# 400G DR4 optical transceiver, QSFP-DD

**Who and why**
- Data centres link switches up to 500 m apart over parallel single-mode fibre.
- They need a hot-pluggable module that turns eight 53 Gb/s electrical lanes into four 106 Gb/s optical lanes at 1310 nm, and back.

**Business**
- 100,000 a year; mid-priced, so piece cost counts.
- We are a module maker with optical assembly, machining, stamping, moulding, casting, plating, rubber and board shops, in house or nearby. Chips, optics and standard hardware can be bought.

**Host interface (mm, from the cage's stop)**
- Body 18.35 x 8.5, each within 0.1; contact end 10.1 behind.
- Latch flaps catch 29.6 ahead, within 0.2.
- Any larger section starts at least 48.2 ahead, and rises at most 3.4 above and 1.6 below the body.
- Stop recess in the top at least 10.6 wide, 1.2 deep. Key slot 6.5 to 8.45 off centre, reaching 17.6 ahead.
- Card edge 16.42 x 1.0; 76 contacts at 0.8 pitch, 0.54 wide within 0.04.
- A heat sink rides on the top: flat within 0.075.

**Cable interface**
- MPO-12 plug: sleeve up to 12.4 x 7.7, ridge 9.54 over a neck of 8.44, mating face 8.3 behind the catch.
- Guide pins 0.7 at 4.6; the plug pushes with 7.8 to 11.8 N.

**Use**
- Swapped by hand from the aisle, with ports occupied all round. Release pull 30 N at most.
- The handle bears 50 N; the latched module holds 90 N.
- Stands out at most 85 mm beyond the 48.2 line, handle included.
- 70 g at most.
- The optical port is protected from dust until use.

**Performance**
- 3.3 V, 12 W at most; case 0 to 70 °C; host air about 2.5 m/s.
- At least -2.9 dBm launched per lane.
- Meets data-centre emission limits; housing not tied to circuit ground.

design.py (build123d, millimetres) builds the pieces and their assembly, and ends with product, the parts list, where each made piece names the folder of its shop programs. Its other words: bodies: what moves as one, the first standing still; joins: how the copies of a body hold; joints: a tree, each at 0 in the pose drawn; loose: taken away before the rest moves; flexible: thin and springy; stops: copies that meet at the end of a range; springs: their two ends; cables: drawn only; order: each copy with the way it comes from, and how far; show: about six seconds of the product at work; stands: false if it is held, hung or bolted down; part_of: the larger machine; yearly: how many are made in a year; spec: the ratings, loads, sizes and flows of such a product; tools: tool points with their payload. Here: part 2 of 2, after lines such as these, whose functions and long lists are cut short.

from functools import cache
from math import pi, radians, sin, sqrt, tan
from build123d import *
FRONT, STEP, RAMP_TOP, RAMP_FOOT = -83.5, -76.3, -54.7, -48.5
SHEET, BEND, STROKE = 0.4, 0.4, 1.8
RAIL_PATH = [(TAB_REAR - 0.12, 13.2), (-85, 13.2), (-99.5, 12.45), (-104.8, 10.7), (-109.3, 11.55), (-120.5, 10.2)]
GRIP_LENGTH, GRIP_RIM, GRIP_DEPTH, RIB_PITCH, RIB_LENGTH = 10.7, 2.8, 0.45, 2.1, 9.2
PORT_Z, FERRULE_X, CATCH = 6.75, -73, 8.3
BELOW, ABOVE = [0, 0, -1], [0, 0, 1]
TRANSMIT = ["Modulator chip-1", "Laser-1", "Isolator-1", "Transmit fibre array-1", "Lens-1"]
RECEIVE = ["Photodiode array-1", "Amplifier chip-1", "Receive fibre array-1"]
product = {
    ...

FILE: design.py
    "order": [
        {"put": ["Upper shell-1"]},
        {"group": "handle", "steps": [{"put": ["Release slider-1"]}, {"put": ["Pull tab-1"], "from": [-1, 0, 0], "travel": 10}]},  # moulded on
        {"put": ["@handle"], "path": [[FRONT - STEP - 0.05, 0, 0], [0, 0, -15]]},  # the bridge passes before the nose, and the tabs enter the empty pockets
        {"put": ["Return spring-1", "Return spring-2"], "from": BELOW, "travel": 8},
        {"put": ["DSP thermal pad-1"], "from": BELOW, "travel": 10},
        {"group": "engine", "steps": [
            {"put": ["Circuit board-1"]},
            {"put": ["DSP-1"], "from": ABOVE, "travel": 6},
            {"put": ["Optics carrier-1"], "from": BELOW, "travel": 5},
            *[{"put": [part], "from": ABOVE, "travel": 6} for part in (*TRANSMIT[:3], *RECEIVE, *TRANSMIT[3:], "Optics cover-1", "Board cushion-1")],
            {"put": ["Carrier thermal pad-1"], "from": BELOW, "travel": 5}]},
        {"group": "port", "steps": [
            {"put": ["MT ferrule-1"]},
            {"put": ["Guide pin-1", "Guide pin-2"], "from": [1, 0, 0], "travel": 12},
            {"put": ["Pin keeper-1"], "from": BELOW, "travel": 5},
            {"put": ["MPO receptacle-1"], "from": [-1, 0, 0], "travel": 12}]},
        {"put": ["@engine", "@port"], "from": BELOW, "travel": 15},  # together, as the fibres join them
        {"put": ["Ferrule clip-1"], "from": BELOW, "travel": 15},
        {"group": "base", "steps": [{"put": ["Lower shell-1"]}, {"put": ["Shielding gasket-1"], "from": ABOVE, "travel": 8}]},  # moulded on
        {"put": ["@base"], "from": BELOW, "travel": 15},
        {"put": ["Nose screw-1", "Nose screw-2", *[f"Body screw-{n}" for n in (1, 2, 3, 4)]], "from": BELOW, "travel": 10},
        {"put": ["Label-1"], "from": BELOW, "travel": 5},
        {"put": ["Dust plug-1"], "from": [-1, 0, 0], "travel": 12},
    ],
    "show": [{"move": {"uncap": 12}, "seconds": 1.5}, {"move": {"release": STROKE}, "seconds": 1}, {"move": {"release": 0}, "seconds": 0.5},
             {"move": {"release": STROKE}, "seconds": 1}, {"move": {"release": 0}, "seconds": 0.5}, {"move": {"uncap": 0}, "seconds": 1.5}],
    "stands": False,
    "part_of": "network switch",
    "spec": {"mates": [["Upper shell-1", "QSFP-DD module"], ["MPO receptacle-1", "MPO adapter"], ["MT ferrule-1", "MT ferrule"]],
             "swap": {"pull": [-1, 0, 0], "grip": "Pull tab-1", "release": "release", "tools": False},
             "loads": [{"on": "Pull tab-1", "newtons": 50, "way": [-1, 0, 0], "at": [RAIL_PATH[-1][0] + GRIP_LENGTH / 2, 0, RAIL_PATH[-1][1] - 1]},
                       {"on": "MT ferrule-1", "newtons": 11.8, "way": [1, 0, 0], "at": [FERRULE_X, 0, PORT_Z]}],
             "volts": 3.3, "watts": 10, "grams": 55, "hot": {"Modulator chip-1": 80}},
}
